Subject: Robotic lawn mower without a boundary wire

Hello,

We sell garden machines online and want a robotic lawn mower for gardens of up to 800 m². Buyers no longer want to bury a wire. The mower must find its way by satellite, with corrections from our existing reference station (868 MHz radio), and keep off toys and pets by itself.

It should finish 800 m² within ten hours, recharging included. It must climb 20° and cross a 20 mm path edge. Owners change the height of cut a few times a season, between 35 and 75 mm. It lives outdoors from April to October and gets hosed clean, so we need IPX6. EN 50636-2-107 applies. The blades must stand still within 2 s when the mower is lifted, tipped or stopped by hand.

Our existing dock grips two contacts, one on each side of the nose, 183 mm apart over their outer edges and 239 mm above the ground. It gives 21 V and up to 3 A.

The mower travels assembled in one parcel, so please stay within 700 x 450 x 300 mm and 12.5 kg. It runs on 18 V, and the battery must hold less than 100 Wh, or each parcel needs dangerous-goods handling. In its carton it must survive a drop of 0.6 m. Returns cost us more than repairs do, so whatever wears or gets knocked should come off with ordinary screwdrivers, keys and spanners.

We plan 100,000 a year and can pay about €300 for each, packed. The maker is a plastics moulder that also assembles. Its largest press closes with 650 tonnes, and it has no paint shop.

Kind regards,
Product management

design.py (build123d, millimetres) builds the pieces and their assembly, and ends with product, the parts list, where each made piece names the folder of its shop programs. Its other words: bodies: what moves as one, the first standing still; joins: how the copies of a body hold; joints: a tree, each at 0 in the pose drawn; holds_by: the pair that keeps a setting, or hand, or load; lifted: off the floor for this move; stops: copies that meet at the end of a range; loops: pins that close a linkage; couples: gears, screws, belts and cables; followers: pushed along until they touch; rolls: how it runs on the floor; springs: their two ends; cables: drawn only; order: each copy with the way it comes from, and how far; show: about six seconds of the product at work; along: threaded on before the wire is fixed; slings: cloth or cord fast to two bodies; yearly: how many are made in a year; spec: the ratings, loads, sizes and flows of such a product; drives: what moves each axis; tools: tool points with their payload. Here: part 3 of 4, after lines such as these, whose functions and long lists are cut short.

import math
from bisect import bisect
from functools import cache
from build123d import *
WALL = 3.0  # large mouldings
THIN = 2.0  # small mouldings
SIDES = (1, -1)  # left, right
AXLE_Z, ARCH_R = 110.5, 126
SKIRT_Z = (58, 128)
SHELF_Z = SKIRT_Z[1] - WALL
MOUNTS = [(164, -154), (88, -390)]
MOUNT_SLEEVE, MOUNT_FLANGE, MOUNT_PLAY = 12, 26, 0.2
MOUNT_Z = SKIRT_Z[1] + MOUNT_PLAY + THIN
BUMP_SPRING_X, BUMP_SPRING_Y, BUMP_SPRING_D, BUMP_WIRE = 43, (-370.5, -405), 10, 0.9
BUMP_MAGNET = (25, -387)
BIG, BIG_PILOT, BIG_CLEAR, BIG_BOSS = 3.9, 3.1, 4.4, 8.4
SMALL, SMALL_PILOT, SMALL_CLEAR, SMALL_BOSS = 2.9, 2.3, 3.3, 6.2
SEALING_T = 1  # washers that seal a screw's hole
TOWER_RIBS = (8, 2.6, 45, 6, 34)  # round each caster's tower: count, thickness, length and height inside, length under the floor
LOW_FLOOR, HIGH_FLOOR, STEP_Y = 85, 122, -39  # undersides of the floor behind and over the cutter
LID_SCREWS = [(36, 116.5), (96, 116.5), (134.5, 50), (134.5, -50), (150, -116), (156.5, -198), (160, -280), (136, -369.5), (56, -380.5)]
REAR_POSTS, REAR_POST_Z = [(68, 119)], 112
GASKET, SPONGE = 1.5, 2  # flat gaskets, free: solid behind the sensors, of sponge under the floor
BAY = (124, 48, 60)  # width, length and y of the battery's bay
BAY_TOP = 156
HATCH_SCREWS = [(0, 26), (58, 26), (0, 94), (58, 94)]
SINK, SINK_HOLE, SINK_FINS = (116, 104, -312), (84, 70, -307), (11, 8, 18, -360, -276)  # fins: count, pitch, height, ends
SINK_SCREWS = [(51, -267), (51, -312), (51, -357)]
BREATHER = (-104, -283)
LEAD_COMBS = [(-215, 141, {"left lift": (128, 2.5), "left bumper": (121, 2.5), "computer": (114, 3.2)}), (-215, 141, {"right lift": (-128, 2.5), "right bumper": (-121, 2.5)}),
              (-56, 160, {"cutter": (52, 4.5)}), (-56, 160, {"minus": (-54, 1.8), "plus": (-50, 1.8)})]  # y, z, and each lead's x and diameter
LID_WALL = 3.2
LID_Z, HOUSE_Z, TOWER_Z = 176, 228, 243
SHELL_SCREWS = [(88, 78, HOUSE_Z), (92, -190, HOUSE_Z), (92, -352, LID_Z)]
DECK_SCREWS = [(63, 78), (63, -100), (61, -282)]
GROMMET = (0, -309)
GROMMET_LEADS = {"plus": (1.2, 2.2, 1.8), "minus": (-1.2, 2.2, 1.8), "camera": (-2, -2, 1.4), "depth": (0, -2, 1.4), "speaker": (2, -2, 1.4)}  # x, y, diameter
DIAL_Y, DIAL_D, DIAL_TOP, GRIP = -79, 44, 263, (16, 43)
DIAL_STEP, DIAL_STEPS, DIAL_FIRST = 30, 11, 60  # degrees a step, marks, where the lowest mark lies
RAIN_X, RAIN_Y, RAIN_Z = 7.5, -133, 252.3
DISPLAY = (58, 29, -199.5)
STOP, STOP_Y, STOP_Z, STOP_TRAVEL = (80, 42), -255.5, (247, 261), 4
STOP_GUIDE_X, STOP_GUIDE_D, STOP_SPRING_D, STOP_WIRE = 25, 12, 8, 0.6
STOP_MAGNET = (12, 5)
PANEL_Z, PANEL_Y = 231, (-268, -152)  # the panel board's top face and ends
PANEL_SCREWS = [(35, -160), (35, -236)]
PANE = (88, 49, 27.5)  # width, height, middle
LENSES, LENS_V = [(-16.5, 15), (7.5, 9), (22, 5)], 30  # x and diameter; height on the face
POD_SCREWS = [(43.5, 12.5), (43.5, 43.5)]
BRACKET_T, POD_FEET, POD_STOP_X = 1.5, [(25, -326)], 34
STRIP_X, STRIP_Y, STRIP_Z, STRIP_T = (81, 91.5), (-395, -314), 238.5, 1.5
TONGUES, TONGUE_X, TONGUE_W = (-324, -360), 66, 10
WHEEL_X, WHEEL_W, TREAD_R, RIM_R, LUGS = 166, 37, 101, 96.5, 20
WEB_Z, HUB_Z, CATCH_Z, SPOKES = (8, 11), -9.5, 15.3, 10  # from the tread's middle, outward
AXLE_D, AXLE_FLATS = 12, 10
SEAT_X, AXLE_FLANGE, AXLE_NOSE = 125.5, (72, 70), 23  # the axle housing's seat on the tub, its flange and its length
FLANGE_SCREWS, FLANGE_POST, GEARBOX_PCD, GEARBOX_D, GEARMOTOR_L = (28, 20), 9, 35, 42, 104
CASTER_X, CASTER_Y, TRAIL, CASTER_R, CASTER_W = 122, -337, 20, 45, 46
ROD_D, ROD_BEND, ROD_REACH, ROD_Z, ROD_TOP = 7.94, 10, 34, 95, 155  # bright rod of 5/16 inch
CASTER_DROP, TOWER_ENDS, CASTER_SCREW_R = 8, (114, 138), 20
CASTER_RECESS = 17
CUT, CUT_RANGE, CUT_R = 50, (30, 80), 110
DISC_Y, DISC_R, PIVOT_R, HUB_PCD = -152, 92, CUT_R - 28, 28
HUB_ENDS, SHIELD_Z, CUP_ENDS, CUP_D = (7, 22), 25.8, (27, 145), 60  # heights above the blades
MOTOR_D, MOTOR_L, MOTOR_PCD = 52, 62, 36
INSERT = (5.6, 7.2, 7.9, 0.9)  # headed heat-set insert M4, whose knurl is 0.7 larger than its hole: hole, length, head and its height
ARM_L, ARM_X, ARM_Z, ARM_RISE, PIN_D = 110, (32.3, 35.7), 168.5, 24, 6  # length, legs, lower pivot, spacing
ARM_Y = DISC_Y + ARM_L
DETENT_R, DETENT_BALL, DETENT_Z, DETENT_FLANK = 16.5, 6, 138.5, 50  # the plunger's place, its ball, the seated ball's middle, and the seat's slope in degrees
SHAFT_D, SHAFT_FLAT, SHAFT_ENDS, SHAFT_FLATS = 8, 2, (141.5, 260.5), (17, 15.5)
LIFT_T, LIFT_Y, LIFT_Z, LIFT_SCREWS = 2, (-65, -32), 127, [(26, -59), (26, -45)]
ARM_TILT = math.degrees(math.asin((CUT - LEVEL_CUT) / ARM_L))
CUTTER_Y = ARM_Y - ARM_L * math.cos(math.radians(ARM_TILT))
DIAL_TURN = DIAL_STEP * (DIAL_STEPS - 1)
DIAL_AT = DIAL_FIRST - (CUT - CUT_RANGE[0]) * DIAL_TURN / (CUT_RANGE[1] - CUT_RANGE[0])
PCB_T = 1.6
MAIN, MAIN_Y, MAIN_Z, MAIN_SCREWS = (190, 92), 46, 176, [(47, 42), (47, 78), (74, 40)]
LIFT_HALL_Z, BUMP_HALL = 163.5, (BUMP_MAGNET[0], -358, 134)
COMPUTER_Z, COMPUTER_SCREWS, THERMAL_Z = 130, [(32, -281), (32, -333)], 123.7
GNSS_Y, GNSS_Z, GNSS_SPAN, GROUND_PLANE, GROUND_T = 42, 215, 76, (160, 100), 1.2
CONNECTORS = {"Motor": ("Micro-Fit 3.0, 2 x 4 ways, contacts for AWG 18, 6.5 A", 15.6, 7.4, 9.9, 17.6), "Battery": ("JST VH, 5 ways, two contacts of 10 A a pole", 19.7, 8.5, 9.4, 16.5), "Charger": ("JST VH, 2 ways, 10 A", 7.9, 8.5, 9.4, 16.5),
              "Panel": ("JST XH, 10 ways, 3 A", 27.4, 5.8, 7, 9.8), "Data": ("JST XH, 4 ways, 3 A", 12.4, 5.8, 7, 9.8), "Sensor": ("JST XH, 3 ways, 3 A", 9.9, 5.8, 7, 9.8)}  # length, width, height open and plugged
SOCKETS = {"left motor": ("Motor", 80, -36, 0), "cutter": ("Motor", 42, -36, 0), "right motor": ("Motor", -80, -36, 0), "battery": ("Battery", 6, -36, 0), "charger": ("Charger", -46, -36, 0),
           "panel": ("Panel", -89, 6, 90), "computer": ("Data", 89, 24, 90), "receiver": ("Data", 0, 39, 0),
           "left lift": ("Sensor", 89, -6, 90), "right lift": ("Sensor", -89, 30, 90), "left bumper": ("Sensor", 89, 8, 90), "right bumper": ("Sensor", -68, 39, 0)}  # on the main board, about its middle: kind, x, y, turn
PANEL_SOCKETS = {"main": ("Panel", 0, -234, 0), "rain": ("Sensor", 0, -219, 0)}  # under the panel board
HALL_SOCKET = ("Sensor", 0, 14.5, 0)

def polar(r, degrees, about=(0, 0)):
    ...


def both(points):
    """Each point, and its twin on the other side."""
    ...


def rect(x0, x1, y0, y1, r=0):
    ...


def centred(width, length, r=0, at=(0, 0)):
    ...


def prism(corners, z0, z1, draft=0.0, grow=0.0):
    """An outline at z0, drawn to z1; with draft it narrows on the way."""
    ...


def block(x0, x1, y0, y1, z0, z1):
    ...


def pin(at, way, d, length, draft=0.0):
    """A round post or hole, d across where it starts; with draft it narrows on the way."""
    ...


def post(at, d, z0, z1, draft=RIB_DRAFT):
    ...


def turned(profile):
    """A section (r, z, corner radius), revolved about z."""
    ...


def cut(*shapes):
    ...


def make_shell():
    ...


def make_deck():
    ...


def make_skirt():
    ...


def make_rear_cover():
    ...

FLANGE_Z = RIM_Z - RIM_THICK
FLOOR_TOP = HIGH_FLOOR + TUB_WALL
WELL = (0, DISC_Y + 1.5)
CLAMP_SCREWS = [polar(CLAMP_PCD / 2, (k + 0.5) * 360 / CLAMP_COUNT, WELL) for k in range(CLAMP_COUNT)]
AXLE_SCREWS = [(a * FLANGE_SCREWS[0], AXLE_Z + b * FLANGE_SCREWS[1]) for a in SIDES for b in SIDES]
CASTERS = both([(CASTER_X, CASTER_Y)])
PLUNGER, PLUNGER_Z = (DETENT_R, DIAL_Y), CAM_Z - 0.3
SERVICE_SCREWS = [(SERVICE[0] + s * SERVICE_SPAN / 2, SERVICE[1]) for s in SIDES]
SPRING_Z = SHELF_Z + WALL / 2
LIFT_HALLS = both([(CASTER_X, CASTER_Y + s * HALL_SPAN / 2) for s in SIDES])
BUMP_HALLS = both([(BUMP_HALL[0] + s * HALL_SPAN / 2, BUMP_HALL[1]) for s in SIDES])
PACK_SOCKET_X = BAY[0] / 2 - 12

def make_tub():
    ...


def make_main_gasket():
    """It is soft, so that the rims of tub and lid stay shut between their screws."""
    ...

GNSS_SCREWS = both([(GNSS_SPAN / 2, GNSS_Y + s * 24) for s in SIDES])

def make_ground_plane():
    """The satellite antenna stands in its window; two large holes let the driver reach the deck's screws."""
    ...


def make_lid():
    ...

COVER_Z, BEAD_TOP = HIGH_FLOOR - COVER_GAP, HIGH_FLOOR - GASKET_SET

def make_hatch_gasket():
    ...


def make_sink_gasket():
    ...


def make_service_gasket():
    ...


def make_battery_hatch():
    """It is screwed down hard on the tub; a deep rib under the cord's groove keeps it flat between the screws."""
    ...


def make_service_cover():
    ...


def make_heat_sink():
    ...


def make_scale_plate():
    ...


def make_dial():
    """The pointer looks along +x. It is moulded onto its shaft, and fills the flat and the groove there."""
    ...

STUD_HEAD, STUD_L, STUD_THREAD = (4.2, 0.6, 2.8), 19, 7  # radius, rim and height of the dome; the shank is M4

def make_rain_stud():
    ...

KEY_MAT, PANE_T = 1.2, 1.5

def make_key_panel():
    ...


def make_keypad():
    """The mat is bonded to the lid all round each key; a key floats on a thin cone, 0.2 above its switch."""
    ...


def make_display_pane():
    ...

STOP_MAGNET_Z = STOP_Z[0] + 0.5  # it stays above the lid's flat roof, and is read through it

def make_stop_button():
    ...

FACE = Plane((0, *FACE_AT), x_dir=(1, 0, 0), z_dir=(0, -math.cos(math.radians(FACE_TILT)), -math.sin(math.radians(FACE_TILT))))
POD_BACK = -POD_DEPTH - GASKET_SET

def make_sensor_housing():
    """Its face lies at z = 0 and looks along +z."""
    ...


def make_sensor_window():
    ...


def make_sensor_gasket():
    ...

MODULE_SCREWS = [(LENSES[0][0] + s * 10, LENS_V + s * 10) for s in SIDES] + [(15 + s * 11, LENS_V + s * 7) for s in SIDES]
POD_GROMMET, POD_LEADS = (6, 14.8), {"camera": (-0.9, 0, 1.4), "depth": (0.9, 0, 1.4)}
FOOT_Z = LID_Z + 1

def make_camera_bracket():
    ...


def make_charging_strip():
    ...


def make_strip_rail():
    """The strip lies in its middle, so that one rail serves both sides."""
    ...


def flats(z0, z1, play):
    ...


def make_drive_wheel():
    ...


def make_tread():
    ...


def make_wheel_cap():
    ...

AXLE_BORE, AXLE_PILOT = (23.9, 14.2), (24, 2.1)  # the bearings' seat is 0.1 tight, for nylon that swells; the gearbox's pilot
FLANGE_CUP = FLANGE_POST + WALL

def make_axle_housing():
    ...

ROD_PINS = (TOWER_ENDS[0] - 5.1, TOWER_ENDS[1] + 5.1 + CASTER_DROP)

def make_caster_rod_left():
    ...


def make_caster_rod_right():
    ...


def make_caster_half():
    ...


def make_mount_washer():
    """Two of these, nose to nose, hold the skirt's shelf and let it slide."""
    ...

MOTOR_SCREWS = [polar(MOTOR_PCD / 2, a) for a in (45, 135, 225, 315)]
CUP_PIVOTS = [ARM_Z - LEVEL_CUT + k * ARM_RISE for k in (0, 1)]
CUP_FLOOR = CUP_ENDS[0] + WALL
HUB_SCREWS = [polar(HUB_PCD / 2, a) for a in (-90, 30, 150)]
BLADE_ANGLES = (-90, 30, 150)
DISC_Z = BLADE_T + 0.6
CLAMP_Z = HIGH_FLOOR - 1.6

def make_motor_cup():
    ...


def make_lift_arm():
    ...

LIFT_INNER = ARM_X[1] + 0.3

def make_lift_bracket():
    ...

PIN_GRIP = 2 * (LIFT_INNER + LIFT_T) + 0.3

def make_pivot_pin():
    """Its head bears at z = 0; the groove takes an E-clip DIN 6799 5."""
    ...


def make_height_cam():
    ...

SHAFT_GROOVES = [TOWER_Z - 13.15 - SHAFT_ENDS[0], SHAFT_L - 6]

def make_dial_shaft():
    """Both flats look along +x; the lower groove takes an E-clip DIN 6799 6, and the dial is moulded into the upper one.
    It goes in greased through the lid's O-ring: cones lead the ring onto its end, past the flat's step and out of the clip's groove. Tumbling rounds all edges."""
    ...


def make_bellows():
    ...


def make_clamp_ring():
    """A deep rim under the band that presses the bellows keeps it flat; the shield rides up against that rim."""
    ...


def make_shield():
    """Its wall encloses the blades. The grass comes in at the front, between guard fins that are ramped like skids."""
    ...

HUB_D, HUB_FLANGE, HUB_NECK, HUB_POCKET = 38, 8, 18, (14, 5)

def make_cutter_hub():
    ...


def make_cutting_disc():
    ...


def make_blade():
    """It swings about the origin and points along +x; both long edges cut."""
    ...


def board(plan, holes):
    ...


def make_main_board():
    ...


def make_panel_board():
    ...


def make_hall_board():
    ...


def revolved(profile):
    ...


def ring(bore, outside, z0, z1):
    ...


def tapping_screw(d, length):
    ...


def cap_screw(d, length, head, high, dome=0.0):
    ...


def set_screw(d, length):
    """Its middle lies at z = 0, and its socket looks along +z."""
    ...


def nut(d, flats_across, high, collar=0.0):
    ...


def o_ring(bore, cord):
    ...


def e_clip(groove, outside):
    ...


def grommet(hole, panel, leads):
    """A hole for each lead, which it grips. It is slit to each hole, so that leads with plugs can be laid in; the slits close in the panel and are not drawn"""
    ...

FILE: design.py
def make_gearmotor():
    """Its face lies at z = 0: four M4 on a circle of 35, and a pilot of 24."""
    with BuildPart() as case:
        add(turned([(AXLE_D / 2 + 0.1, -12), (AXLE_D / 2 + 0.1, 0), (10.4, 0), (10.4, 2), (11.95, 2), (11.95, 0), (GEARBOX_D / 2, 0), (GEARBOX_D / 2, -48), (GEARBOX_D / 2 - 0.6, -48), (GEARBOX_D / 2 - 0.6, -50), (GEARBOX_D / 2, -50),
                    (GEARBOX_D / 2, 10 - GEARMOTOR_L), (19, 10 - GEARMOTOR_L), (19, -GEARMOTOR_L, 2), (0, -GEARMOTOR_L), (0, -12)]))
        cut(*(post(polar(GEARBOX_PCD / 2, a), 4, 0, -9, 0) for a in (45, 135, 225, 315)))
    return case.part


AXLE_SHOULDER, AXLE_NECK = WHEEL_X - SEAT_X + HUB_Z, WHEEL_X - SEAT_X + WEB_Z[1] - 0.1  # the nut's washer comes down on the steel
AXLE_END = AXLE_NECK + 12


def make_gearmotor_shaft():
    with BuildPart() as shaft:
        add([post((0, 0), AXLE_D, -11.9, AXLE_SHOULDER, 0), flats(AXLE_SHOULDER, AXLE_NECK, 0), post((0, 0), 8, AXLE_NECK, AXLE_END, 0)])
    return shaft.part


def make_shaft_seal():
    return revolved([(10.65, 0), (11.12, 0.7), (11.12, 6.3), (10.65, 7), (9.6, 7), (9.6, 2), (8, 2), (8.3, 6.4), (7.6, 6.6), (6, 5), (7.4, 2), (7.5, 0)])


def make_cutter_stator():
    """Its face lies at z = 0: four M4 on a circle of 36, and a pilot of 22 that holds the shaft seal."""
    r = MOTOR_D / 2
    with BuildPart() as stator:
        add(turned([(5.05, -4), (11, -4), (11, 0), (r, 0), (r, MOTOR_L, 3), (0, MOTOR_L), (0, MOTOR_L - 4), (5.05, MOTOR_L - 4), (5.05, 48), (14.5, 48), (14.5, 14), (5.05, 14)]))
        cut(*(post(at, 4, 0, 9, 0) for at in MOTOR_SCREWS))
    return stator.part


ROTOR_END = HUB_ENDS[0] + HUB_POCKET[1] + 0.2 - CUP_FLOOR


def make_cutter_rotor():
    with BuildPart() as rotor:
        add([post((0, 0), 7.98, ROTOR_END, HUB_ENDS[1] - CUP_FLOOR, 0), post((0, 0), 10, HUB_ENDS[1] - CUP_FLOOR, MOTOR_L - 4.1, 0), post((0, 0), 28, 14.5, 47.5, 0)])
        cut(block(2.8, 5, -1, 1, ROTOR_END + 1, ROTOR_END + 9), post((0, 0), 4, ROTOR_END, ROTOR_END + 11, 0))
    return rotor.part


def make_blade_insert():
    """It is melted in from above, so that the screw draws its head down on the disc."""
    hole, long, head, high = INSERT  # its two bands of knurl, 6.3 across, lie in the melted wall and are not drawn
    return revolved([(2, 0), (hole / 2, 0), (hole / 2, long), (head / 2, long), (head / 2, long + high), (2, long + high)])


def make_blade_screw():
    with BuildPart() as screw:
        add(turned([(0, -2.3), (3.6, -2.3), (5.2, -1), (5.2, -0.05), (3, -0.05), (3, DISC_Z), (2, DISC_Z), (2, DISC_Z + 6), (0, DISC_Z + 6)]))
        with BuildSketch(Plane.XY.offset(-2.3)):
            RegularPolygon(1.5, 6, major_radius=False)
        extrude(amount=1.8, mode=Mode.SUBTRACT)
    return screw.part


BATTERY, BATTERY_Z, CELL_PITCH, CELLS_X = (122, 46, 68), LOW_FLOOR + 1, 19, -12

PACK_SOCKET_Z = BATTERY[2] - CONNECTORS["Battery"][3]


PACK_SOCKET = Location((PACK_SOCKET_X, 0, PACK_SOCKET_Z), 90)


def make_battery():
    """Ten 18650 cells in their holder. The protection board stands in a lower box at one end, and its socket stands free on that box."""
    holder, end = centred(5 * CELL_PITCH + 3, BATTERY[1], 6, (CELLS_X, 0)), CELLS_X + 2.5 * CELL_PITCH
    with BuildPart() as pack:
        add([prism(centred(*BATTERY[:2], 6), 0, 8), prism(holder, BATTERY[2] - 8, BATTERY[2]), prism(rect(end + 2, BATTERY[0] / 2, -BATTERY[1] / 2, BATTERY[1] / 2, 6), 8, PACK_SOCKET_Z)])
        add([post((CELLS_X + k * CELL_PITCH, y), 18.4, 8, BATTERY[2] - 8, 0) for k in range(-2, 3) for y in (-11, 11)])
        add(PACK_SOCKET * connector_socket("Battery"))
    return pack.part


PAD_PLAN, PAD_T = centred(90, 40, 4), 3


def make_battery_pad():
    with BuildPart() as pad:
        add(prism(PAD_PLAN, 0, PAD_T))
    return pad.part


def module(plan, holes, *parts):
    """A bought board with its tallest parts."""
    with BuildPart() as unit:
        add([board(plan, holes), *parts])
    return unit.part


def make_computer():
    y = SINK_HOLE[2]
    return module(centred(76, 64, 2, (0, y)), both(COMPUTER_SCREWS), block(-10, 10, y - 10, y + 10, -4.7, 0), block(-20, 20, y - 16, y + 14, PCB_T, 4.5), block(-12, 12, y + 22, y + 29, PCB_T, 7), block(-12, 12, y - 29, y - 23, PCB_T, 5))


def make_gnss_unit():
    return module(centred(86, 60, 3, (0, GNSS_Y)), GNSS_SCREWS, prism(centred(45, 45, 4, (0, GNSS_Y)), PCB_T, 7.5), prism(centred(36, 36, 4, (0, GNSS_Y)), 7.5, 11.5), block(-22, 22, GNSS_Y - 16, GNSS_Y + 16, -4, 0), block(-8, 8, GNSS_Y - 28, GNSS_Y - 21, -5, 0))


def optical_unit(body, high, lenses, screws):
    with BuildPart() as unit:
        add(prism(body, 0, high))
        add([post((x, LENS_V), d, high, -POD_BACK - 2.3, 0) for x, d in lenses])
        cut(*(post(at, 2.5, 0, 6, 0) for at in screws), *(post((x, LENS_V), d - 2, -POD_BACK - 2.3, -POD_BACK - 3, 0.6) for x, d in lenses))
    return unit.part


def make_camera():
    return optical_unit(centred(26, 26, 2, (LENSES[0][0], LENS_V)), 10, LENSES[:1], MODULE_SCREWS[:2])


def make_depth_sensor():
    return optical_unit(centred(28, 20, 2, (15, LENS_V)), 18, LENSES[1:], MODULE_SCREWS[2:])


def make_speaker():
    return revolved([(0, -4), (5, -4), (5, -2.4), (10, -1), (10, 0), (9, 0), (3, -1.4), (0, -1)])


def make_plunger():
    return revolved([(0, -16), (3.6, -16), (4, -15.6), (4, -0.5), (3.5, 0), (3.05, 0), (3.05, -10), (0, -10)])


def make_plunger_ball():
    with BuildPart() as ball:
        Sphere(DETENT_BALL / 2)
    return ball.part


def make_push_ring():
    return revolved([(3.88, 0), (5.2, 0), (7.7, 0.7), (7.7, 1.3), (5.2, 0.6), (3.88, 0.6)])


def make_tower_cap():
    """Stretched over a caster's tower, it keeps out of the tub what creeps up the stem."""
    low, top = FLOOR_TOP + TOWER_RIBS[3] + 0.2, ROD_TOP + 3.5
    return revolved([(9, low), (10.2, low), (10.2, top + 1.2, 1.8), (0, top + 1.2), (0, top), (9, top, 0.6)])


def ring_terminal(stud):
    with BuildPart() as terminal:
        add([post((0, 0), stud + 3, 0, -0.5, 0), block(-1.6, 1.6, 0, 7, -0.5, 0), pin((0, 6, -1.6), (0, 1, 0), 3.2, 6)])
        cut(post((0, 0), stud + 0.2, 0, -0.5, 0))
    return terminal.part


def make_breather():
    return revolved([(0, -4), (6, -4, 1), (6, 0), (3, 0), (3, 10.1), (2.6, 10.5), (1.5, 10.5), (1.5, -2.5), (0, -2.5)])


def connector_plan(kind, grow):
    """A plug's section; a rib on one side lets it in one way only."""
    long, wide = CONNECTORS[kind][1] / 2 + grow, CONNECTORS[kind][2] / 2 + grow
    return [(-long, -wide), (long, -wide), (long, wide)] + ([] if grow >= 0 else [(1, wide), (1, wide + 0.4), (-1, wide + 0.4), (-1, wide)]) + [(-long, wide)]


def connector_socket(kind):
    high = CONNECTORS[kind][3]
    with BuildPart() as shroud:
        add(prism(connector_plan(kind, 0), 0, high))
        cut(prism(connector_plan(kind, -0.8), 2, high))
    return shroud.part


def connector_plug(kind):
    high, top = CONNECTORS[kind][3:]
    with BuildPart() as housing:
        add([prism(connector_plan(kind, -0.785), 2, top), prism(connector_plan(kind, 0), top - 1, top)])
    return housing.part


SINTERED_BUSH_FLANGED_BORE = 8  # shaft diameter
SINTERED_BUSH_FLANGED_OD = 12  # outside diameter
SINTERED_BUSH_FLANGED_L = 12  # length in all, flange included
SINTERED_BUSH_FLANGED_FLANGE = 16  # flange diameter
SINTERED_BUSH_FLANGED_T = 2  # flange thickness
SINTERED_BUSH_FLANGED_CH = 0.4  # chamfers


def make_sintered_bush_flanged_bush():
    with BuildPart() as bush:
        with Locations((0, 0, SINTERED_BUSH_FLANGED_T - SINTERED_BUSH_FLANGED_L)):
            Cylinder(SINTERED_BUSH_FLANGED_OD / 2, SINTERED_BUSH_FLANGED_L, align=(Align.CENTER, Align.CENTER, Align.MIN))
        Cylinder(SINTERED_BUSH_FLANGED_FLANGE / 2, SINTERED_BUSH_FLANGED_T, align=(Align.CENTER, Align.CENTER, Align.MIN))
        Cylinder(SINTERED_BUSH_FLANGED_BORE / 2, 3 * SINTERED_BUSH_FLANGED_L, mode=Mode.SUBTRACT)
        rims = bush.edges().filter_by(GeomType.CIRCLE).group_by(Axis.Z)
        chamfer(rims[0] + rims[-1], SINTERED_BUSH_FLANGED_CH)
    return bush.part


FLANGE_NUT_D = 4  # thread, major diameter
FLANGE_NUT_S = 7  # across flats
FLANGE_NUT_M = 4.6  # height with the flange
FLANGE_NUT_DC = 10  # flange diameter
FLANGE_NUT_EDGE = 0.8  # flange thickness at its edge
FLANGE_NUT_TEETH = 20  # teeth under the flange
FLANGE_NUT_TOOTH = 0.2  # depth of the teeth at the edge


def make_flange_nut_nut():
    up = (Align.CENTER, Align.CENTER, Align.MIN)
    with BuildPart() as blank:
        with BuildSketch():
            RegularPolygon(FLANGE_NUT_S / 2, 6, major_radius=False)
        extrude(amount=FLANGE_NUT_M)
        Cone(0.475 * FLANGE_NUT_S + 1.732 * FLANGE_NUT_M, 0.475 * FLANGE_NUT_S, FLANGE_NUT_M, align=up, mode=Mode.INTERSECT)  # takes the top corners off
        Cylinder(FLANGE_NUT_DC / 2, FLANGE_NUT_EDGE, align=up)
        with Locations((0, 0, FLANGE_NUT_EDGE)):
            Cone(FLANGE_NUT_DC / 2, FLANGE_NUT_S / 2, 0.22 * (FLANGE_NUT_DC - FLANGE_NUT_S), align=up)  # the flange slopes up to the flats
        Cylinder(FLANGE_NUT_D / 2, FLANGE_NUT_M, align=up, mode=Mode.SUBTRACT)
        Cone(0.55 * FLANGE_NUT_D, 0.5 * FLANGE_NUT_D, 0.05 * FLANGE_NUT_D, align=up, mode=Mode.SUBTRACT)
    # one gap between teeth: steep on the side that bites when the nut turns loose
    with BuildPart() as gap:
        for r in (0.3 * FLANGE_NUT_DC, 0.55 * FLANGE_NUT_DC):
            wide = 5.6 * r / FLANGE_NUT_TEETH
            with BuildSketch(Plane.YZ.offset(r)):
                Polygon((0, -0.01), (wide, -0.01), (0, 2 * FLANGE_NUT_TOOTH * r / FLANGE_NUT_DC), align=None)
        loft()
    with BuildPart() as toothed:
        add(blank.part)
        with PolarLocations(0, FLANGE_NUT_TEETH):
            add(gap.part, mode=Mode.SUBTRACT)
    return toothed.part


SPRING_WASHER_OD = 6.2  # outer diameter, greatest
SPRING_WASHER_S = 0.8  # thickness, pressed flat
SPRING_WASHER_B = 1.3  # width of the section


def make_spring_washer_washer():
    with BuildPart() as washer:
        Cylinder(SPRING_WASHER_OD / 2, SPRING_WASHER_S, align=(Align.CENTER, Align.CENTER, Align.MIN))
        Cylinder(SPRING_WASHER_OD / 2 - SPRING_WASHER_B, 3 * SPRING_WASHER_S, mode=Mode.SUBTRACT)
        with Locations(Location((SPRING_WASHER_OD / 2, 0, SPRING_WASHER_S / 2), (30, 0, 0))):  # the slanting split
            Box(SPRING_WASHER_OD / 2, 0.12 * SPRING_WASHER_B + 0.1, 4 * SPRING_WASHER_S, mode=Mode.SUBTRACT)
    return washer.part


# ---------------------------------------------------------------- where the copies stand

UP, DOWN, FORWARD, BACK = (0, 0, 1), (0, 0, -1), (0, -1, 0), (0, 1, 0)


def facing(at, way=UP, x_dir=None):
    return Plane(at, x_dir=x_dir, z_dir=way).location


def spots(points, z, way=UP):
    return [facing((p[0], p[1], z), way) for p in points]


WHEELS = [facing((s * WHEEL_X, 0, AXLE_Z), (s, 0, 0), DOWN) for s in SIDES]
AXLES = [facing((s * SEAT_X, 0, AXLE_Z), (s, 0, 0), (0, s, 0)) for s in SIDES]
STEMS = spots(CASTERS, 0)
CASTER_AXLES = [facing((x, y + TRAIL, CASTER_R), (s, 0, 0), (0, *polar(1, -20))) for s, (x, y) in zip(SIDES, CASTERS)]
CASTER_HALVES = [axle * turn for axle in CASTER_AXLES for turn in (Location(), Rot(0, 0, 90) * Rot(180, 0, 0))]  # outer, inner
CUTTER = Location((0, CUTTER_Y, CUT))
BLADES = [CUTTER * Location(polar(PIVOT_R, a), a) for a in BLADE_ANGLES]
ARMS = [Location((0, ARM_Y, ARM_Z + k * ARM_RISE), (-ARM_TILT, 0, 0)) for k in (0, 1)]
PIVOTS = [(ARM_Y, ARM_Z), (ARM_Y, ARM_Z + ARM_RISE), *((CUTTER_Y, CUT + z) for z in CUP_PIVOTS)]
PIN_HEAD = LIFT_INNER + LIFT_T
DIAL = Location((0, DIAL_Y, 0), DIAL_AT)
POD_AT = FACE.location
STRIPS = [Location((0, sum(STRIP_Y) / 2, STRIP_Z + STRIP_T / 2), (0, turn, 0)) for turn in (0, 180)]
HALLS = [*(facing((*at, LIFT_HALL_Z), DOWN, (0, -s, 0)) for s, at in zip(SIDES, CASTERS)), *(Location(at) for at in both([BUMP_HALL]))]
RAINS = both([(RAIN_X, RAIN_Y)])
UNDER_TERMINAL = STRIP_Z - 0.5
ROOF_Z, BOARD_TOP, RECEIVER_Z = TOWER_Z - LID_WALL, MAIN_Z + PCB_T, GNSS_Z - GROUND_T - PCB_T
PORTS = [*((kind, Location((x, MAIN_Y + y, BOARD_TOP), turn), "Main board-1") for kind, x, y, turn in SOCKETS.values()),
         *((kind, facing((x, y, PANEL_Z - PCB_T), DOWN, (1, 0, 0)), "Panel board-1") for kind, x, y, turn in PANEL_SOCKETS.values()),
         *((HALL_SOCKET[0], at * Pos(*HALL_SOCKET[1:3], PCB_T), f"Hall board-{k + 1}") for k, at in enumerate(HALLS))]
BUMP_SPRING_L, STOP_SPRING_L = BUMP_SPRING_Y[0] - BUMP_SPRING_Y[1], STOP_Z[1] - 2.4 - TOWER_Z


def ports(kind, shape):
    return [at * shape for name, at, _ in PORTS if name == kind]


def make_bumper_spring():
    return ring(BUMP_SPRING_D - 2 * BUMP_WIRE, BUMP_SPRING_D, 0, BUMP_SPRING_L)


def make_stop_spring():
    return ring(STOP_SPRING_D - 2 * STOP_WIRE, STOP_SPRING_D, 0, STOP_SPRING_L)


if __name__ == "__main__":
    screw_13, screw_16, screw_9, screw_22 = tapping_screw(BIG, 13), tapping_screw(BIG, 16), tapping_screw(SMALL, 9.5), tapping_screw(SMALL, 22)
    sealing_4, sealing_25, stud_washer, magnet_12, tower_cap = ring(4.5, 7, 0, SEALING_T), ring(3.1, 6.4, 0, SEALING_T), ring(3.8, 8, 0, SEALING_T), ring(4, 12, 0, 3), make_tower_cap()
    m4x30, m4x10, m4x12, m25x6 = cap_screw(4, 30, 7, 4), cap_screw(4, 10, 7.6, 2.2, 2.2), cap_screw(4, 12, 7.6, 2.2, 2.2), cap_screw(2.5, 6, 4.5, 2.5)
    washer_8, magnet_6, cord_46, clip_5 = ring(8.4, 16, 0, 1.6), revolved(rect(0, 3, 0, 3)), o_ring(46, 2), e_clip(5, 11)
    inner_6901, outer_6901, inner_688, outer_688 = ring(12, 15.8, 0, 6), ring(15.9, 24, 0, 6), ring(8, 10.6, 0, 5), ring(10.7, 16, 0, 5)
    bush, lock_washer = make_sintered_bush_flanged_bush(), make_spring_washer_washer()
    spring_pin, stem_screw, axle_washer = ring(1.8, 3.04, -7, 7), set_screw(3, 16), ring(4.3, 10, 0, 1)
    lock_nut, nut_4, insert = nut(8, 13, 6.8, 2.4), make_flange_nut_nut(), make_blade_insert()
    wheel, tread, cap, housing, half = make_drive_wheel(), make_tread(), make_wheel_cap(), make_axle_housing(), make_caster_half()
    gearmotor, output, seal, push_ring = make_gearmotor(), make_gearmotor_shaft(), make_shaft_seal(), make_push_ring()
    arm, pivot, blade, blade_screw, slider = make_lift_arm(), make_pivot_pin(), make_blade(), make_blade_screw(), make_mount_washer()
    strip, rail, stud, terminal_3, terminal_4, hall = make_charging_strip(), make_strip_rail(), make_rain_stud(), ring_terminal(3), ring_terminal(4), make_hall_board()
    bumper_spring, stop_spring = make_bumper_spring(), make_stop_spring()
    assembly = Compound(children=[
        Location() * make_tub(),  # Tub-1
        Location() * make_main_gasket(),  # Main gasket-1
        Location() * make_lid(),  # Lid-1
        *[at * screw_13 for at in spots(both(LID_SCREWS), FLANGE_Z, DOWN)],  # Lid screw
        Location() * make_shell(),  # Shell-1
        *[Location((x, y, z + 2.5)) * screw_13 for x, y, z in both(SHELL_SCREWS)],  # Shell screw
        Location() * make_deck(),  # Deck-1
        *[at * sealing_4 for at in spots(both(DECK_SCREWS), HOUSE_Z - LID_WALL, DOWN)],  # Deck washer
        *[at * screw_13 for at in spots(both(DECK_SCREWS), HOUSE_Z - LID_WALL - SEALING_T, DOWN)],  # Deck screw
        Location() * make_rear_cover(),  # Rear cover-1
        *[at * screw_13 for at in spots(both(REAR_POSTS), REAR_POST_Z - 2.5, DOWN)],  # Rear screw
        Location((0, BAY[2], BATTERY_Z)) * make_battery(),  # Battery-1
        Location((0, BAY[2], BATTERY_Z)) * PACK_SOCKET * connector_plug("Battery"),  # Pack plug-1
        Location((CELLS_X, BAY[2], BAY_TOP - PAD_T)) * make_battery_pad(),  # Battery pad-1
        Location() * make_hatch_gasket(),  # Hatch gasket-1
        Location() * make_battery_hatch(),  # Battery hatch-1
        *[at * screw_13 for at in spots(both(HATCH_SCREWS), LOW_FLOOR - WALL, DOWN)],  # Hatch screw
        Location((0, 0, HIGH_FLOOR - SPONGE)) * make_sink_gasket(),  # Sink gasket-1
        Location() * make_heat_sink(),  # Heat sink-1
        *[at * screw_13 for at in spots(both(SINK_SCREWS), COVER_Z - WALL, DOWN)],  # Sink screw
        Location((0, 0, HIGH_FLOOR - SPONGE)) * make_service_gasket(),  # Service gasket-1
        Location() * make_service_cover(),  # Service cover-1
        *[at * screw_13 for at in spots(SERVICE_SCREWS, COVER_Z - WALL, DOWN)],  # Service screw
        Location((*BREATHER, HIGH_FLOOR)) * make_breather(),  # Breather-1
        Location((*BREATHER, FLOOR_TOP)) * nut(6, 10, 5.2),  # Breather nut-1
        Location((0, SINK_HOLE[2], THERMAL_Z)) * prism(centred(20, 20), 0, 2),  # Thermal pad-1
        Location((0, 0, COMPUTER_Z)) * make_computer(),  # Vision computer-1
        *[at * screw_9 for at in spots(both(COMPUTER_SCREWS), COMPUTER_Z + PCB_T)],  # Computer screw
        Location((0, MAIN_Y, MAIN_Z)) * make_main_board(),  # Main board-1
        *[at * screw_9 for at in spots(both(MAIN_SCREWS), BOARD_TOP)],  # Board screw
        *[at * hall for at in HALLS],  # Hall board
        *[at * screw_9 for at in (*spots(LIFT_HALLS, LIFT_HALL_Z), *spots(BUMP_HALLS, BUMP_HALL[2] + PCB_T))],  # Hall screw
        Location((0, 0, GNSS_Z - GROUND_T)) * make_ground_plane(),  # Ground plane-1
        Location((0, 0, RECEIVER_Z)) * make_gnss_unit(),  # Satellite receiver-1
        *[at * screw_9 for at in spots(GNSS_SCREWS, RECEIVER_Z, DOWN)],  # Receiver screw
        Location((0, 0, PANEL_Z - PCB_T)) * make_panel_board(),  # Panel board-1
        *[at * screw_9 for at in spots(both(PANEL_SCREWS), PANEL_Z - PCB_T, DOWN)],  # Panel screw
        *ports("Motor", connector_socket("Motor")),  # Motor socket
        *ports("Motor", connector_plug("Motor")),  # Motor plug
        *ports("Battery", connector_socket("Battery")),  # Battery socket
        *ports("Battery", connector_plug("Battery")),  # Battery plug
        *ports("Charger", connector_socket("Charger")),  # Charger socket
        *ports("Charger", connector_plug("Charger")),  # Charger plug
        *ports("Panel", connector_socket("Panel")),  # Panel socket
        *ports("Panel", connector_plug("Panel")),  # Panel plug
        *ports("Data", connector_socket("Data")),  # Data socket
        *ports("Data", connector_plug("Data")),  # Data plug
        *ports("Sensor", connector_socket("Sensor")),  # Sensor socket
        *ports("Sensor", connector_plug("Sensor")),  # Sensor plug
        Location() * make_keypad(),  # Keypad-1
        Location((0, DISPLAY[2], TOWER_Z)) * make_display_pane(),  # Display pane-1
        Location() * make_key_panel(),  # Key panel-1
        *[at * stud_washer for at in spots(RAINS, TOWER_Z)],  # Stud washer
        Location() * make_scale_plate(),  # Scale plate-1
        *[at * stud for at in spots(RAINS, RAIN_Z)],  # Rain stud
        *[Location((x, y, ROOF_Z), -90 * math.copysign(1, x)) * terminal_4 for x, y in RAINS],  # Rain terminal
        *[at * nut_4 for at in spots(RAINS, ROOF_Z - 0.5, DOWN)],  # Rain nut
        Location() * make_stop_button(),  # Stop button-1
        Location((0, STOP_Y, STOP_MAGNET_Z)) * revolved(rect(0, STOP_MAGNET[0] / 2, 0, STOP_MAGNET[1])),  # Stop magnet-1
        *[at * stop_spring for at in spots(both([(STOP_GUIDE_X, STOP_Y)]), TOWER_Z)],  # Stop spring
        POD_AT * make_sensor_housing(),  # Sensor housing-1
        POD_AT * Pos(0, PANE[2], -PANE_T) * make_sensor_window(),  # Sensor window-1
        POD_AT * Pos(61, 26, -2.6) * make_speaker(),  # Speaker-1
        POD_AT * Pos(0, 0, POD_BACK) * make_sensor_gasket(),  # Sensor gasket-1
        POD_AT * Pos(0, 0, POD_BACK) * make_camera(),  # Camera-1
        POD_AT * Pos(0, 0, POD_BACK) * make_depth_sensor(),  # Depth sensor-1
        Location() * make_camera_bracket(),  # Camera bracket-1
        *[POD_AT * at * sealing_25 for at in spots(MODULE_SCREWS, POD_BACK - BRACKET_T, DOWN)],  # Module washer
        *[POD_AT * at * m25x6 for at in spots(MODULE_SCREWS, POD_BACK - BRACKET_T - SEALING_T, DOWN)],  # Module screw
        *[POD_AT * at * screw_22 for at in spots(both(POD_SCREWS), POD_BACK - BRACKET_T, DOWN)],  # Sensor screw
        POD_AT * Pos(*POD_GROMMET, POD_BACK - BRACKET_T) * grommet(6, BRACKET_T, POD_LEADS),  # Sensor grommet-1
        *[at * screw_13 for at in spots(both(POD_FEET), FOOT_Z + BRACKET_T)],  # Foot screw
        Location((*GROMMET, LID_Z - 1.5)) * grommet(12, 1.5, GROMMET_LEADS),  # Lid grommet-1
        *[at * rail for at in STRIPS],  # Strip rail
        *[at * Pos(0, 0, -STRIP_T / 2) * strip for at in STRIPS],  # Charging strip
        *[at * terminal_3 for at in spots(both([(TONGUE_X, TONGUES[0])]), STRIP_Z)],  # Strip terminal
        *[at * lock_washer for at in spots(both([(TONGUE_X, TONGUES[0])]), UNDER_TERMINAL, DOWN)],  # Terminal washer
        *[at * screw_9 for y, z in zip(TONGUES, (UNDER_TERMINAL - SPRING_WASHER_S, STRIP_Z)) for at in spots(both([(TONGUE_X, y)]), z, DOWN)],  # Strip screw
        Location() * make_skirt(),  # Skirt-1
        *[at * magnet_12 for z in (0, 3) for at in spots(both([BUMP_MAGNET]), SKIRT_Z[1] + z)],  # Bumper magnet
        *[at * tapping_screw(SMALL, 13) for at in spots(both([BUMP_MAGNET]), SKIRT_Z[1] + 6)],  # Magnet screw
        *[at * slider for at in (*spots(both(MOUNTS), MOUNT_Z, DOWN), *spots(both(MOUNTS), SHELF_Z - MOUNT_PLAY - THIN))],  # Mount washer
        *[at * screw_16 for at in spots(both(MOUNTS), SHELF_Z - MOUNT_PLAY - THIN, DOWN)],  # Mount screw
        *[facing((s * BUMP_SPRING_X, BUMP_SPRING_Y[0], SPRING_Z), FORWARD) * bumper_spring for s in SIDES],  # Bumper spring
        *[at * housing for at in AXLES],  # Axle housing
        *[at * gearmotor for at in AXLES],  # Gearmotor
        *[at * Rot(0, 0, 90) * output for at in AXLES],  # Gearmotor shaft
        *[at * Pos(0, 0, z) * inner_6901 for at in AXLES for z in (AXLE_BORE[1] - 12, AXLE_BORE[1] - 6)],  # Axle bearing inner
        *[at * Pos(0, 0, z) * outer_6901 for at in AXLES for z in (AXLE_BORE[1] - 12, AXLE_BORE[1] - 6)],  # Axle bearing outer
        *[at * facing((0, 0, AXLE_NOSE), DOWN) * seal for at in AXLES],  # Shaft seal
        *[at * Pos(0, 0, 0.75) * cord_46 for at in AXLES],  # Flange ring
        *[at * Pos(*polar(GEARBOX_PCD / 2, a), AXLE_NOSE) * sealing_4 for at in AXLES for a in (45, 135, 225, 315)],  # Gearbox washer
        *[at * Pos(*polar(GEARBOX_PCD / 2, a), AXLE_NOSE + SEALING_T) * m4x30 for at in AXLES for a in (45, 135, 225, 315)],  # Gearbox screw
        *[facing((s * (SEAT_X + FLANGE_CUP), y, z), (s, 0, 0)) * screw_13 for s in SIDES for y, z in AXLE_SCREWS],  # Flange screw
        *[at * wheel for at in WHEELS],  # Drive wheel
        *[at * tread for at in WHEELS],  # Tread
        *[at * Pos(0, 0, WEB_Z[1]) * washer_8 for at in WHEELS],  # Wheel washer
        *[at * Pos(0, 0, WEB_Z[1] + 1.6) * lock_nut for at in WHEELS],  # Wheel nut
        *[at * cap for at in WHEELS],  # Wheel cap
        *[facing((*at, z), way) * bush for z, way in zip(TOWER_ENDS, (DOWN, UP)) for at in CASTERS],  # Caster bush
        *[at * tower_cap for at in STEMS],  # Tower cap
        STEMS[0] * make_caster_rod_left(),  # Left caster rod-1
        STEMS[1] * make_caster_rod_right(),  # Right caster rod-1
        *[at * spring_pin for at in spots(CASTERS, ROD_PINS[0], (1, 0, 0))],  # Stem pin
        *[facing((*at, ROD_PINS[1]), (-s, 0, 0)) * stem_screw for s, at in zip(SIDES, CASTERS)],  # Stem screw
        *[at * washer_8 for z in (TOWER_ENDS[0] - 3.6, TOWER_ENDS[1] + 2) for at in spots(CASTERS, z)],  # Stem washer
        *[at * magnet_6 for at in spots(CASTERS, ROD_TOP)],  # Stem magnet
        *[at * half for at in CASTER_HALVES],  # Caster half
        *[at * Pos(0, 0, CASTER_RECESS - 5) * inner_688 for at in CASTER_HALVES],  # Caster bearing inner
        *[at * Pos(0, 0, CASTER_RECESS - 5) * outer_688 for at in CASTER_HALVES],  # Caster bearing outer
        *[at * Pos(0, 0, CASTER_RECESS) * push_ring for at in CASTER_HALVES[::2]],  # Push ring
        *[at * Pos(0, 0, CASTER_RECESS) * axle_washer for at in CASTER_HALVES[1::2]],  # Caster axle washer
        *[at * Pos(0, 0, CASTER_RECESS + 1) * m4x10 for at in CASTER_HALVES[1::2]],  # Caster axle screw
        *[at * Pos(s * CASTER_SCREW_R, 0, 3) * screw_9 for at in CASTER_HALVES for s in SIDES],  # Caster screw
        Location() * make_lift_bracket(),  # Lift bracket-1
        *[at * screw_13 for at in spots(both(LIFT_SCREWS), LIFT_Z + LIFT_T)],  # Bracket screw
        *[at * arm for at in ARMS],  # Lift arm
        *[facing((PIN_HEAD, *at), (1, 0, 0)) * pivot for at in PIVOTS],  # Pivot pin
        *[facing((PIN_HEAD - PIN_GRIP - 0.75, *at), (1, 0, 0), DOWN) * clip_5 for at in PIVOTS],  # Pivot clip
        Location((*PLUNGER, PLUNGER_Z)) * make_plunger(),  # Plunger-1
        Location((*PLUNGER, DETENT_Z)) * make_plunger_ball(),  # Plunger ball-1
        Location((0, DIAL_Y, 0)) * make_height_cam(),  # Height cam-1
        DIAL * Pos(0, 0, SHAFT_ENDS[0]) * make_dial_shaft(),  # Dial shaft-1
        DIAL * Pos(0, 0, SHAFT_ENDS[0] + SHAFT_GROOVES[0] - 0.75) * e_clip(6, 12),  # Shaft clip-1
        Location((0, DIAL_Y, TOWER_Z - 1.5)) * o_ring(8, 2),  # Dial ring-1
        DIAL * make_dial(),  # Dial-1
        CUTTER * make_motor_cup(),  # Motor cup-1
        CUTTER * Pos(0, 0, CUP_FLOOR - 0.75) * o_ring(44, 2),  # Motor ring-1
        CUTTER * Pos(0, 0, CUP_FLOOR) * make_cutter_stator(),  # Cutter stator-1
        CUTTER * Pos(0, 0, CUP_FLOOR) * make_cutter_rotor(),  # Cutter rotor-1
        CUTTER * make_bellows(),  # Bellows-1
        Location(WELL) * make_clamp_ring(),  # Clamp ring-1
        *[at * screw_13 for at in spots(CLAMP_SCREWS, CLAMP_Z - WALL, DOWN)],  # Clamp screw
        CUTTER * make_shield(),  # Shield-1
        *[CUTTER * at * m4x12 for at in spots(MOTOR_SCREWS, SHIELD_Z - 2.6, DOWN)],  # Motor screw
        CUTTER * Pos(2.8, 0, CUP_FLOOR + ROTOR_END + 1) * block(0, 2, -1, 1, 0, 8),  # Shaft key-1
        CUTTER * make_cutter_hub(),  # Cutter hub-1
        CUTTER * facing((0, 0, HUB_ENDS[0] + HUB_POCKET[1]), DOWN) * ring(4.3, 12, 0, 1),  # Hub washer-1
        CUTTER * facing((0, 0, HUB_ENDS[0] + HUB_POCKET[1] - 1), DOWN) * m4x10,  # Hub screw-1
        CUTTER * make_cutting_disc(),  # Cutting disc-1
        *[CUTTER * at * m4x10 for at in spots(HUB_SCREWS, HUB_ENDS[0] - WALL, DOWN)],  # Disc screw
        *[at * Pos(0, 0, DISC_Z) * insert for at in BLADES],  # Blade insert
        *[at * blade for at in BLADES],  # Blade
        *[at * blade_screw for at in BLADES],  # Blade screw
    ])

# ---------------------------------------------------------------- the product

def made(name, material, finish, **more):
    return {name: {"folder": name.lower().replace(" ", "_"), "material": material, "finish": finish, **more}}


def bought(names, what, **more):
    return {name: {"bought": what, **more} for name in names.split(", ")}


def n(name, *numbers):
    """Copies of one piece: n("Pin", 3) are three, n("Pin", 2, 4) run from 2 to 4."""
    first, last = numbers if len(numbers) > 1 else (1, *numbers)
    return [f"{name}-{k}" for k in range(first, last + 1)]


def thread(d, pitch, start, end, male=False):
    return {"male": male, "d": d, "pitch": pitch, "from": list(start), "to": list(end)}


def rod_threads(side):
    """In the axle's free end, and across the top of the stem."""
    return [thread(4, 0.7, (-side * CASTER_RECESS, TRAIL, CASTER_R), (-side * (CASTER_RECESS - 12), TRAIL, CASTER_R)),
            thread(3, 0.5, (-side * ROD_D / 2, 0, ROD_PINS[1]), (side * ROD_D / 2, 0, ROD_PINS[1]))]


def locked(names, what, length):
    """M4 screws with a locking patch, for what turns or shakes."""
    return bought(names, f"{what} M4 x {length}, with locking patch", material="steel", finish=STEEL, threads=[thread(4, 0.7, (0, 0, 0), (0, 0, -length), True)])


def put(copies, way=None, travel=30, **more):
    return {"put": [copies] if isinstance(copies, str) else copies, **({"from": list(way), "travel": travel} if way else {}), **more}


def stack(way, travel, *items):
    return [put(copies, way, travel) for copies in items]


def hinge(name, on, moves, at, axis, **more):
    return {"name": name, "type": "hinge", "on": on, "moves": moves, "at": list(at), "axis": list(axis), **more}


def lead(d, finish, *points):
    """A cable through points (x, y, z, direction), on the chassis unless a body is named last."""
    return {"d": d, "finish": finish + " rubber", "through": [[p[4] if len(p) > 4 else "chassis", list(p[:3]), list(p[3])] for p in points]}


def drive_steps(k, s):
    """The shaft is pushed in while a tube backs the inner rings through the seal's empty seat. The seal follows, greased, on a sleeve over thread and flats."""
    out, inward = (s, 0, 0), (-s, 0, 0)
    return [{"group": f"drive {k}", "steps": [put(f"Axle housing-{k}"), *stack(inward, 30, *([f"Axle bearing inner-{i}", f"Axle bearing outer-{i}"] for i in (2 * k, 2 * k - 1))),
                                              put([f"Gearmotor-{k}", f"Gearmotor shaft-{k}"], inward, 80), put(f"Shaft seal-{k}", out, 50), *stack(out, 40, *(n(p, 4 * k - 3, 4 * k) for p in ("Gearbox washer", "Gearbox screw"))), put(f"Flange ring-{k}", inward, 120)]},
            put(f"@drive {k}", out, 130), put(n("Flange screw", 4 * k - 3, 4 * k), out, 20)]


def caster_steps(k, s, rod):
    out, inward, a, b = (s, 0, 0), (-s, 0, 0), 2 * k - 1, 2 * k
    return [{"group": f"caster wheel {k}", "steps": [put(f"Caster half-{a}"), put(f"Caster half-{b}", inward), put(n("Caster screw", 4 * k - 3, 4 * k - 2), out), put(n("Caster screw", 4 * k - 1, 4 * k), inward),
                                                     put([f"Caster bearing inner-{a}", f"Caster bearing outer-{a}"], out), put([f"Caster bearing inner-{b}", f"Caster bearing outer-{b}"], inward)]},
            {"group": f"caster {k}", "steps": [put(rod), put(f"Stem pin-{k}", inward, 16), put(f"Stem washer-{k}", UP, 60), *stack(inward, 60, f"Push ring-{k}", f"@caster wheel {k}", f"Caster axle washer-{k}", f"Caster axle screw-{k}")]},
            put(f"@caster {k}", DOWN, 110), put(f"Stem washer-{k + 2}", UP), put(f"Stem screw-{k}", inward, 16), *stack(UP, 40, f"Stem magnet-{k}", f"Tower cap-{k}")]


def overmoulded(name, insert, moulding, way):
    return {"group": name, "steps": [put(insert), put(moulding, way, 50)]}  # not put on but injected round the insert in a mould


def wheel_steps(k, s):
    out = (s, 0, 0)
    return [overmoulded(f"wheel {k}", f"Drive wheel-{k}", f"Tread-{k}", out), *stack(out, 70, f"@wheel {k}", f"Wheel washer-{k}", f"Wheel nut-{k}", f"Wheel cap-{k}")]


def connectors(board, part):
    """The sockets or plugs on one board."""
    kinds = [kind for kind, _, _ in PORTS]
    return [f"{kind} {part}-{kinds[:k + 1].count(kind)}" for k, (kind, _, on) in enumerate(PORTS) if on == board]


def fitted(board, way):
    """A board with its sockets; a Hall board goes in with its lead plugged."""
    return {"group": board, "steps": [put(board), *(put(connectors(board, part), way, 20) for part in ("socket", "plug")[:1 + board.startswith("Hall")])]}


def plug(name, dx=0.0, dy=0.0, rise=0.0, way=DOWN):
    """Where a lead enters its plug on the main board."""
    kind, x, y, _ = SOCKETS[name]
    return x + dx, MAIN_Y + y + dy, BOARD_TOP + CONNECTORS[kind][4] + rise, way


def over_edge(name, dx=0.0, r=15):
    """A lead rises ahead of the main board, and turns over into its plug."""
    return [plug(name, dx, -2 * r, -14, UP), plug(name, dx, -2 * r, 0, UP), plug(name, dx, -r, r, BACK), plug(name, dx)]


def in_comb(name):
    return next((leads[name][0], y, z, BACK) for y, z, leads in LEAD_COMBS if name in leads)


def in_visor(x, v, depth, way):
    return (*FACE.from_local_coords((x, v, depth)), tuple(FACE.from_local_coords(way) - FACE.origin))


def through_lid(name):
    dx, dy, _ = GROMMET_LEADS[name]
    return [(GROMMET[0] + dx, GROMMET[1] + dy, LID_Z + dz, DOWN) for dz in (5, -6)]


def to_computer(name, k):
    """The k-th of the visor's leads; its loop lets the top be lifted by 175 while it is plugged in."""
    x, y, high, low = 7 * (k - 1), SINK_HOLE[2] - 26, 163 - 2 * k, 144 + 2 * k
    return [*through_lid(name), (-12, GROMMET[1] - 2, high, RIGHT), (-86, GROMMET[1] - 2, high, RIGHT), (-98 + 2 * k, -322, 153, (0, -1, -0.6)), (-86, y, low, LEFT), (x - 8, y, low, LEFT), (x, y, COMPUTER_Z + 5, DOWN)]


def battery_lead(dx):
    """Its loop under the main board lets the pack come out of its bay before it is unplugged."""
    z, socket, y = 168, BATTERY_Z + PACK_SOCKET_Z, BAY[2] - dx
    return [(PACK_SOCKET_X, y, socket + 2, UP), (PACK_SOCKET_X, y, BAY_TOP + 3, UP), (PACK_SOCKET_X - 9, y, z, RIGHT), (-18, y, z, RIGHT), (dx - 35, 43, z, FORWARD),
            (SOCKETS["battery"][1] + dx, 0, z, FORWARD), *over_edge("battery", dx, 12)]


BLACK, DARK, STEEL = "#232325 plastic", "#3a3a3c plastic", "zinc steel"
OUT, IN = tuple(FACE.z_dir), tuple(-FACE.z_dir)
LEFT, RIGHT = (1, 0, 0), (-1, 0, 0)
BOARDS = ["Main board-1", "Panel board-1", *n("Hall board", 4)]
UNDER_PANEL, HALL_PLUG_Z = PANEL_Z - PCB_T - CONNECTORS["Panel"][4], PCB_T + CONNECTORS["Sensor"][4]
HANDS = list(zip((1, 2), SIDES, ("left", "right")))
DIAL_RANGE = [DIAL_FIRST - DIAL_AT - DIAL_TURN, DIAL_FIRST - DIAL_AT]

product = {
    "name": "Robotic lawn mower",
    "yearly": 100000,
    "pieces": {
        **made("Tub", "PP-GF30", BLACK), **made("Lid", "PC-ABS", BLACK), **made("Main gasket", "foam", "light grey foam"),  # the gaskets of foam are closed-cell silicone sponge
        **made("Shell", "ASA", "#f0f0f3 plastic"), **made("Deck", "ASA", DARK), **made("Rear cover", "PP", "#303032 plastic"), **made("Skirt", "PP", "#303032 plastic"),  # the skirt is of impact copolymer PP, which stays tough in the cold
        **made("Battery hatch", "PP-GF30", BLACK), **made("Service cover", "PP-GF30", BLACK), **made("Heat sink", "aluminium A380", "aluminium"),
        **made("Hatch gasket", "silicone", "black rubber"), **made("Sink gasket", "foam", "black foam"), **made("Service gasket", "foam", "black foam"), **made("Sensor gasket", "silicone", "black rubber"),
        **made("Battery pad", "foam", "grey foam"), **made("Main board", "FR4", "green"), **made("Panel board", "FR4", "green"), **made("Hall board", "FR4", "green"),
        **made("Keypad", "TPE", "#58585a rubber"), **made("Display pane", "PC", "#141416 plastic"), **made("Key panel", "ASA", "#505052 plastic"), **made("Scale plate", "ASA", "#2c2c2e plastic"),
        **made("Rain stud", "stainless steel 304", "stainless steel", threads=[thread(4, 0.7, (0, 0, -STUD_L), (0, 0, STUD_THREAD - STUD_L), True)]), **made("Stop button", "ASA", "#d8262c plastic"), **made("Stop spring", "stainless steel 304", "stainless steel"), **made("Dial", "ASA", "#2c2c2e plastic"),
        **made("Sensor housing", "PC-ABS", BLACK), **made("Sensor window", "PC", "clear"), **made("Camera bracket", "galvanised steel DX51D", STEEL), **made("Ground plane", "galvanised steel DX51D", STEEL),
        **made("Strip rail", "ASA", DARK), **made("Charging strip", "brass C260", "nickel"),
        **made("Mount washer", "acetal (POM)", BLACK), **made("Bumper spring", "stainless steel 304", "stainless steel"),
        **made("Axle housing", "PA6-GF30", BLACK), **made("Drive wheel", "PP-GF30", "#29292b plastic"), **made("Tread", "TPE", "#262628 rubber"), **made("Wheel cap", "ASA", "#2e2e30 plastic"),
        **made("Left caster rod", "structural steel S355", "blackened steel", threads=rod_threads(1)), **made("Right caster rod", "structural steel S355", "blackened steel", threads=rod_threads(-1)), **made("Caster half", "PA6", BLACK),
        **made("Lift bracket", "galvanised steel DX51D", STEEL), **made("Lift arm", "PA6-GF30", "grey plastic"), **made("Pivot pin", "cold-heading steel C10C", STEEL),
        **made("Height cam", "acetal (POM)", "white plastic"), **made("Dial shaft", "stainless steel 303", "stainless steel"),
        **made("Motor cup", "PA6-GF30", BLACK), **made("Bellows", "rubber EPDM", "black rubber"), **made("Clamp ring", "PA6-GF30", BLACK), **made("Shield", "PP-GF30", BLACK),  # the bellows is of 45 Shore A, so that the cutter's weight draws it out to the lowest cut
        **made("Cutter hub", "aluminium 6061-T6", "aluminium", threads=[thread(4, 0.7, (*at, HUB_ENDS[0]), (*at, HUB_ENDS[0] + HUB_FLANGE)) for at in HUB_SCREWS]),
        **made("Cutting disc", "PA6-GF30", BLACK), **made("Blade", "stainless steel 420", "stainless steel"),
        **bought("Lid screw, Shell screw, Deck screw, Rear screw, Hatch screw, Sink screw, Service screw, Foot screw, Bracket screw, Clamp screw, Flange screw", "TAPPING 3.9x13"),
        **bought("Mount screw", "TAPPING 3.9x16"),
        **bought("Computer screw, Board screw, Hall screw, Receiver screw, Panel screw, Strip screw, Caster screw", "TAPPING 2.9x9.5"), **bought("Magnet screw", "TAPPING 2.9x13"), **bought("Sensor screw", "TAPPING 2.9x22"),
        **locked("Gearbox screw", "socket cap screw ISO 4762", 30), **locked("Motor screw", "button head screw ISO 7380", 12), **locked("Hub screw, Disc screw, Caster axle screw", "button head screw ISO 7380", 10), **bought("Module screw", "ISO4762 M2.5x6"),
        **bought("Deck washer, Gearbox washer", "bonded washer M4, 4.5 x 7 x 1, steel with a nitrile lip", material="steel", finish=STEEL), **bought("Module washer", "bonded washer M2.5, 3.1 x 6.4 x 1, steel with a nitrile lip", material="steel", finish=STEEL),
        **bought("Stud washer", "sealing washer 3.8 x 8 x 1, EPDM", material="rubber", finish="black rubber"), **bought("Tower cap", "round end cap, EPDM, bore 18, 32 long", material="rubber", finish="black rubber"),
        **bought("Rain nut", "serrated flange nut M4, class 8, zinc plated", material="steel, class 8", finish=STEEL, grams=1.46, threads=[thread(FLANGE_NUT_D, 0.7, (0, 0, 0), (0, 0, FLANGE_NUT_M))]),  # it runs free until it seats, since nothing holds the stud
        **bought("Breather nut", "ISO4032 M6"), **bought("Wheel nut", "ISO7040 M8"), **bought("Wheel washer, Stem washer", "ISO7089 M8"),
        **bought("Blade insert", "headed heat-set insert M4 x 8.1, knurl 6.3 for a hole of 5.6", material="brass", finish="brass", threads=[thread(4, 0.7, (0, 0, 0), (0, 0, INSERT[1] + INSERT[3]))]),
        **bought("Pivot clip", "DIN6799 5"), **bought("Shaft clip", "DIN6799 6"), **bought("Dial ring", "ORING 8x2"), **bought("Motor ring", "ORING 44x2"), **bought("Flange ring", "ORING 46x2"),
        **bought("Stop magnet", "disc magnet 12 x 5, neodymium N40, epoxy-coated", material="neodymium magnet", finish="black paint", grams=4.24),
        **bought("Stem magnet", "MAGNET 6x3"), **bought("Bumper magnet", "ring magnet 12 x 4 x 3, magnetised along, neodymium, epoxy-coated", material="neodymium magnet", finish="black paint", grams=2.26),  # stop and stem magnets turn their south pole to the sensor
        **bought("Axle bearing inner, Axle bearing outer", "BEARING 6901 2RS", material="steel", finish="steel"), **bought("Caster bearing inner, Caster bearing outer", "BEARING 688 2RS", material="steel", finish="steel"),
        **bought("Hub washer", "large washer ISO 7093 M4", material="steel", finish=STEEL), **bought("Shaft key", "parallel key DIN 6885 2 x 2 x 8", material="steel", finish="steel"),
        **bought("Stem screw", "set screw ISO 4026 M3 x 16, with locking patch", material="steel", finish=STEEL, threads=[thread(3, 0.5, (0, 0, 8), (0, 0, -8), True)]),
        **bought("Caster axle washer", "plain washer M4, 4.3 x 10 x 1", material="steel", finish=STEEL),  # it clears the bearing's outer ring
        **bought("Stem pin", "spring pin ISO 8752 3 x 14", material="spring steel", finish="stainless steel"), **bought("Push ring", "push-on retaining clip for an 8 mm axle", material="spring steel", finish="blackened steel", flexible=True),
        **bought("Caster bush", "flanged sintered bush 8 x 12 x 12, flange 16 x 2", material="sintered bronze SINT-A50, oil-soaked", finish="bronze", grams=6.14),
        **bought("Shaft seal", "rotary shaft seal 12 x 22 x 7, type A, nbr", material="rubber", finish="black rubber", grams=4),
        **bought("Sensor grommet", "slit two-lead sealing grommet for a 6 mm hole", material="rubber", finish="black rubber"), **bought("Lid grommet", "slit multi-lead sealing grommet for a 12 mm hole", material="rubber", finish="black rubber"),
        **bought("Rain terminal", "ring terminal M4, 1 mm2", material="copper", finish="tin"), **bought("Strip terminal", "ring terminal M3, 1 mm2", material="copper", finish="tin"),
        **bought("Terminal washer", "spring lock washer M3, DIN 127 B, 3.1 x 6.2 x 0.8", material="zinc steel", finish=STEEL, grams=0.114),  # keeps the charging terminal pressed while the deck's boss settles
        **bought("Breather", "pressure vent M6 with PTFE membrane and sealing washer", material="plastic", finish="light grey plastic", threads=[thread(6, 1, (0, 0, 0), (0, 0, 10.5), True)]), **bought("Thermal pad", "thermal pad 20 x 20 x 2, 5 W/mK", material="silicone", finish="light blue rubber"),
        **bought("Blade screw", "mower blade shoulder screw M4, 6 x 1.2, with locking patch", material="steel", finish=STEEL, threads=[thread(4, 0.7, (0, 0, DISC_Z), (0, 0, DISC_Z + 6), True)]),
        **bought("Plunger, Plunger ball", "ball plunger 8 x 16, smooth, ball 6, stroke 1.9, 18 to 31 N", material="steel", finish="stainless steel"),
        **{f"{kind} {part}": {"bought": f"{part}, {size[0]}", "material": "nylon with tinned brass contacts", "finish": "#ece8dc plastic"} for kind, size in CONNECTORS.items() for part in ("socket", "plug")},
        **bought("Pack plug", f"plug, {CONNECTORS['Battery'][0]}", material="nylon with tinned brass contacts", finish="#ece8dc plastic"),
        **bought("Battery", "lithium-ion battery pack 18 V 4 Ah, 5S2P 18650, with protection board and thermistor", material="plastic", finish="#2f6fb0 plastic", grams=600),
        **bought("Vision computer", "vision computer module 5 V 6 W with Wi-Fi and Bluetooth", material="FR4", finish="#1c5c34 plastic", grams=55),
        **bought("Satellite receiver", "RTK receiver module 5 V 0.6 W with patch antenna and 868 MHz radio", material="FR4", finish="#c9c2a8 plastic", grams=110),
        **bought("Speaker", "waterproof miniature speaker, IP67, 20 mm, 8 ohm 1 W", material="steel", finish="blackened steel", grams=3),
        **bought("Camera", "camera module 150 x 80 degrees, 3.3 V 0.5 W", material="plastic", finish="#39456b plastic", grams=15, threads=[thread(2.5, 0.45, (*at, 0), (*at, 6)) for at in MODULE_SCREWS[:2]]),
        **bought("Depth sensor", "time-of-flight depth sensor 90 x 70 degrees, 5 V 1.5 W", material="plastic", finish="#39456b plastic", grams=20, threads=[thread(2.5, 0.45, (*at, 0), (*at, 6)) for at in MODULE_SCREWS[2:]]),
        **bought("Gearmotor", WHEEL_MOTOR := "brushless planetary gear motor 42 mm, 18 V 25 W, 77:1, Hall sensors", material="steel", finish="steel", grams=660,
                 threads=[thread(4, 0.7, (*at, 0), (*at, -9)) for at in (polar(GEARBOX_PCD / 2, a) for a in (45, 135, 225, 315))]),
        **bought("Gearmotor shaft", WHEEL_MOTOR, material="steel", finish="steel", grams=60, threads=[thread(8, 1.25, (0, 0, AXLE_NECK), (0, 0, AXLE_END), True)]),
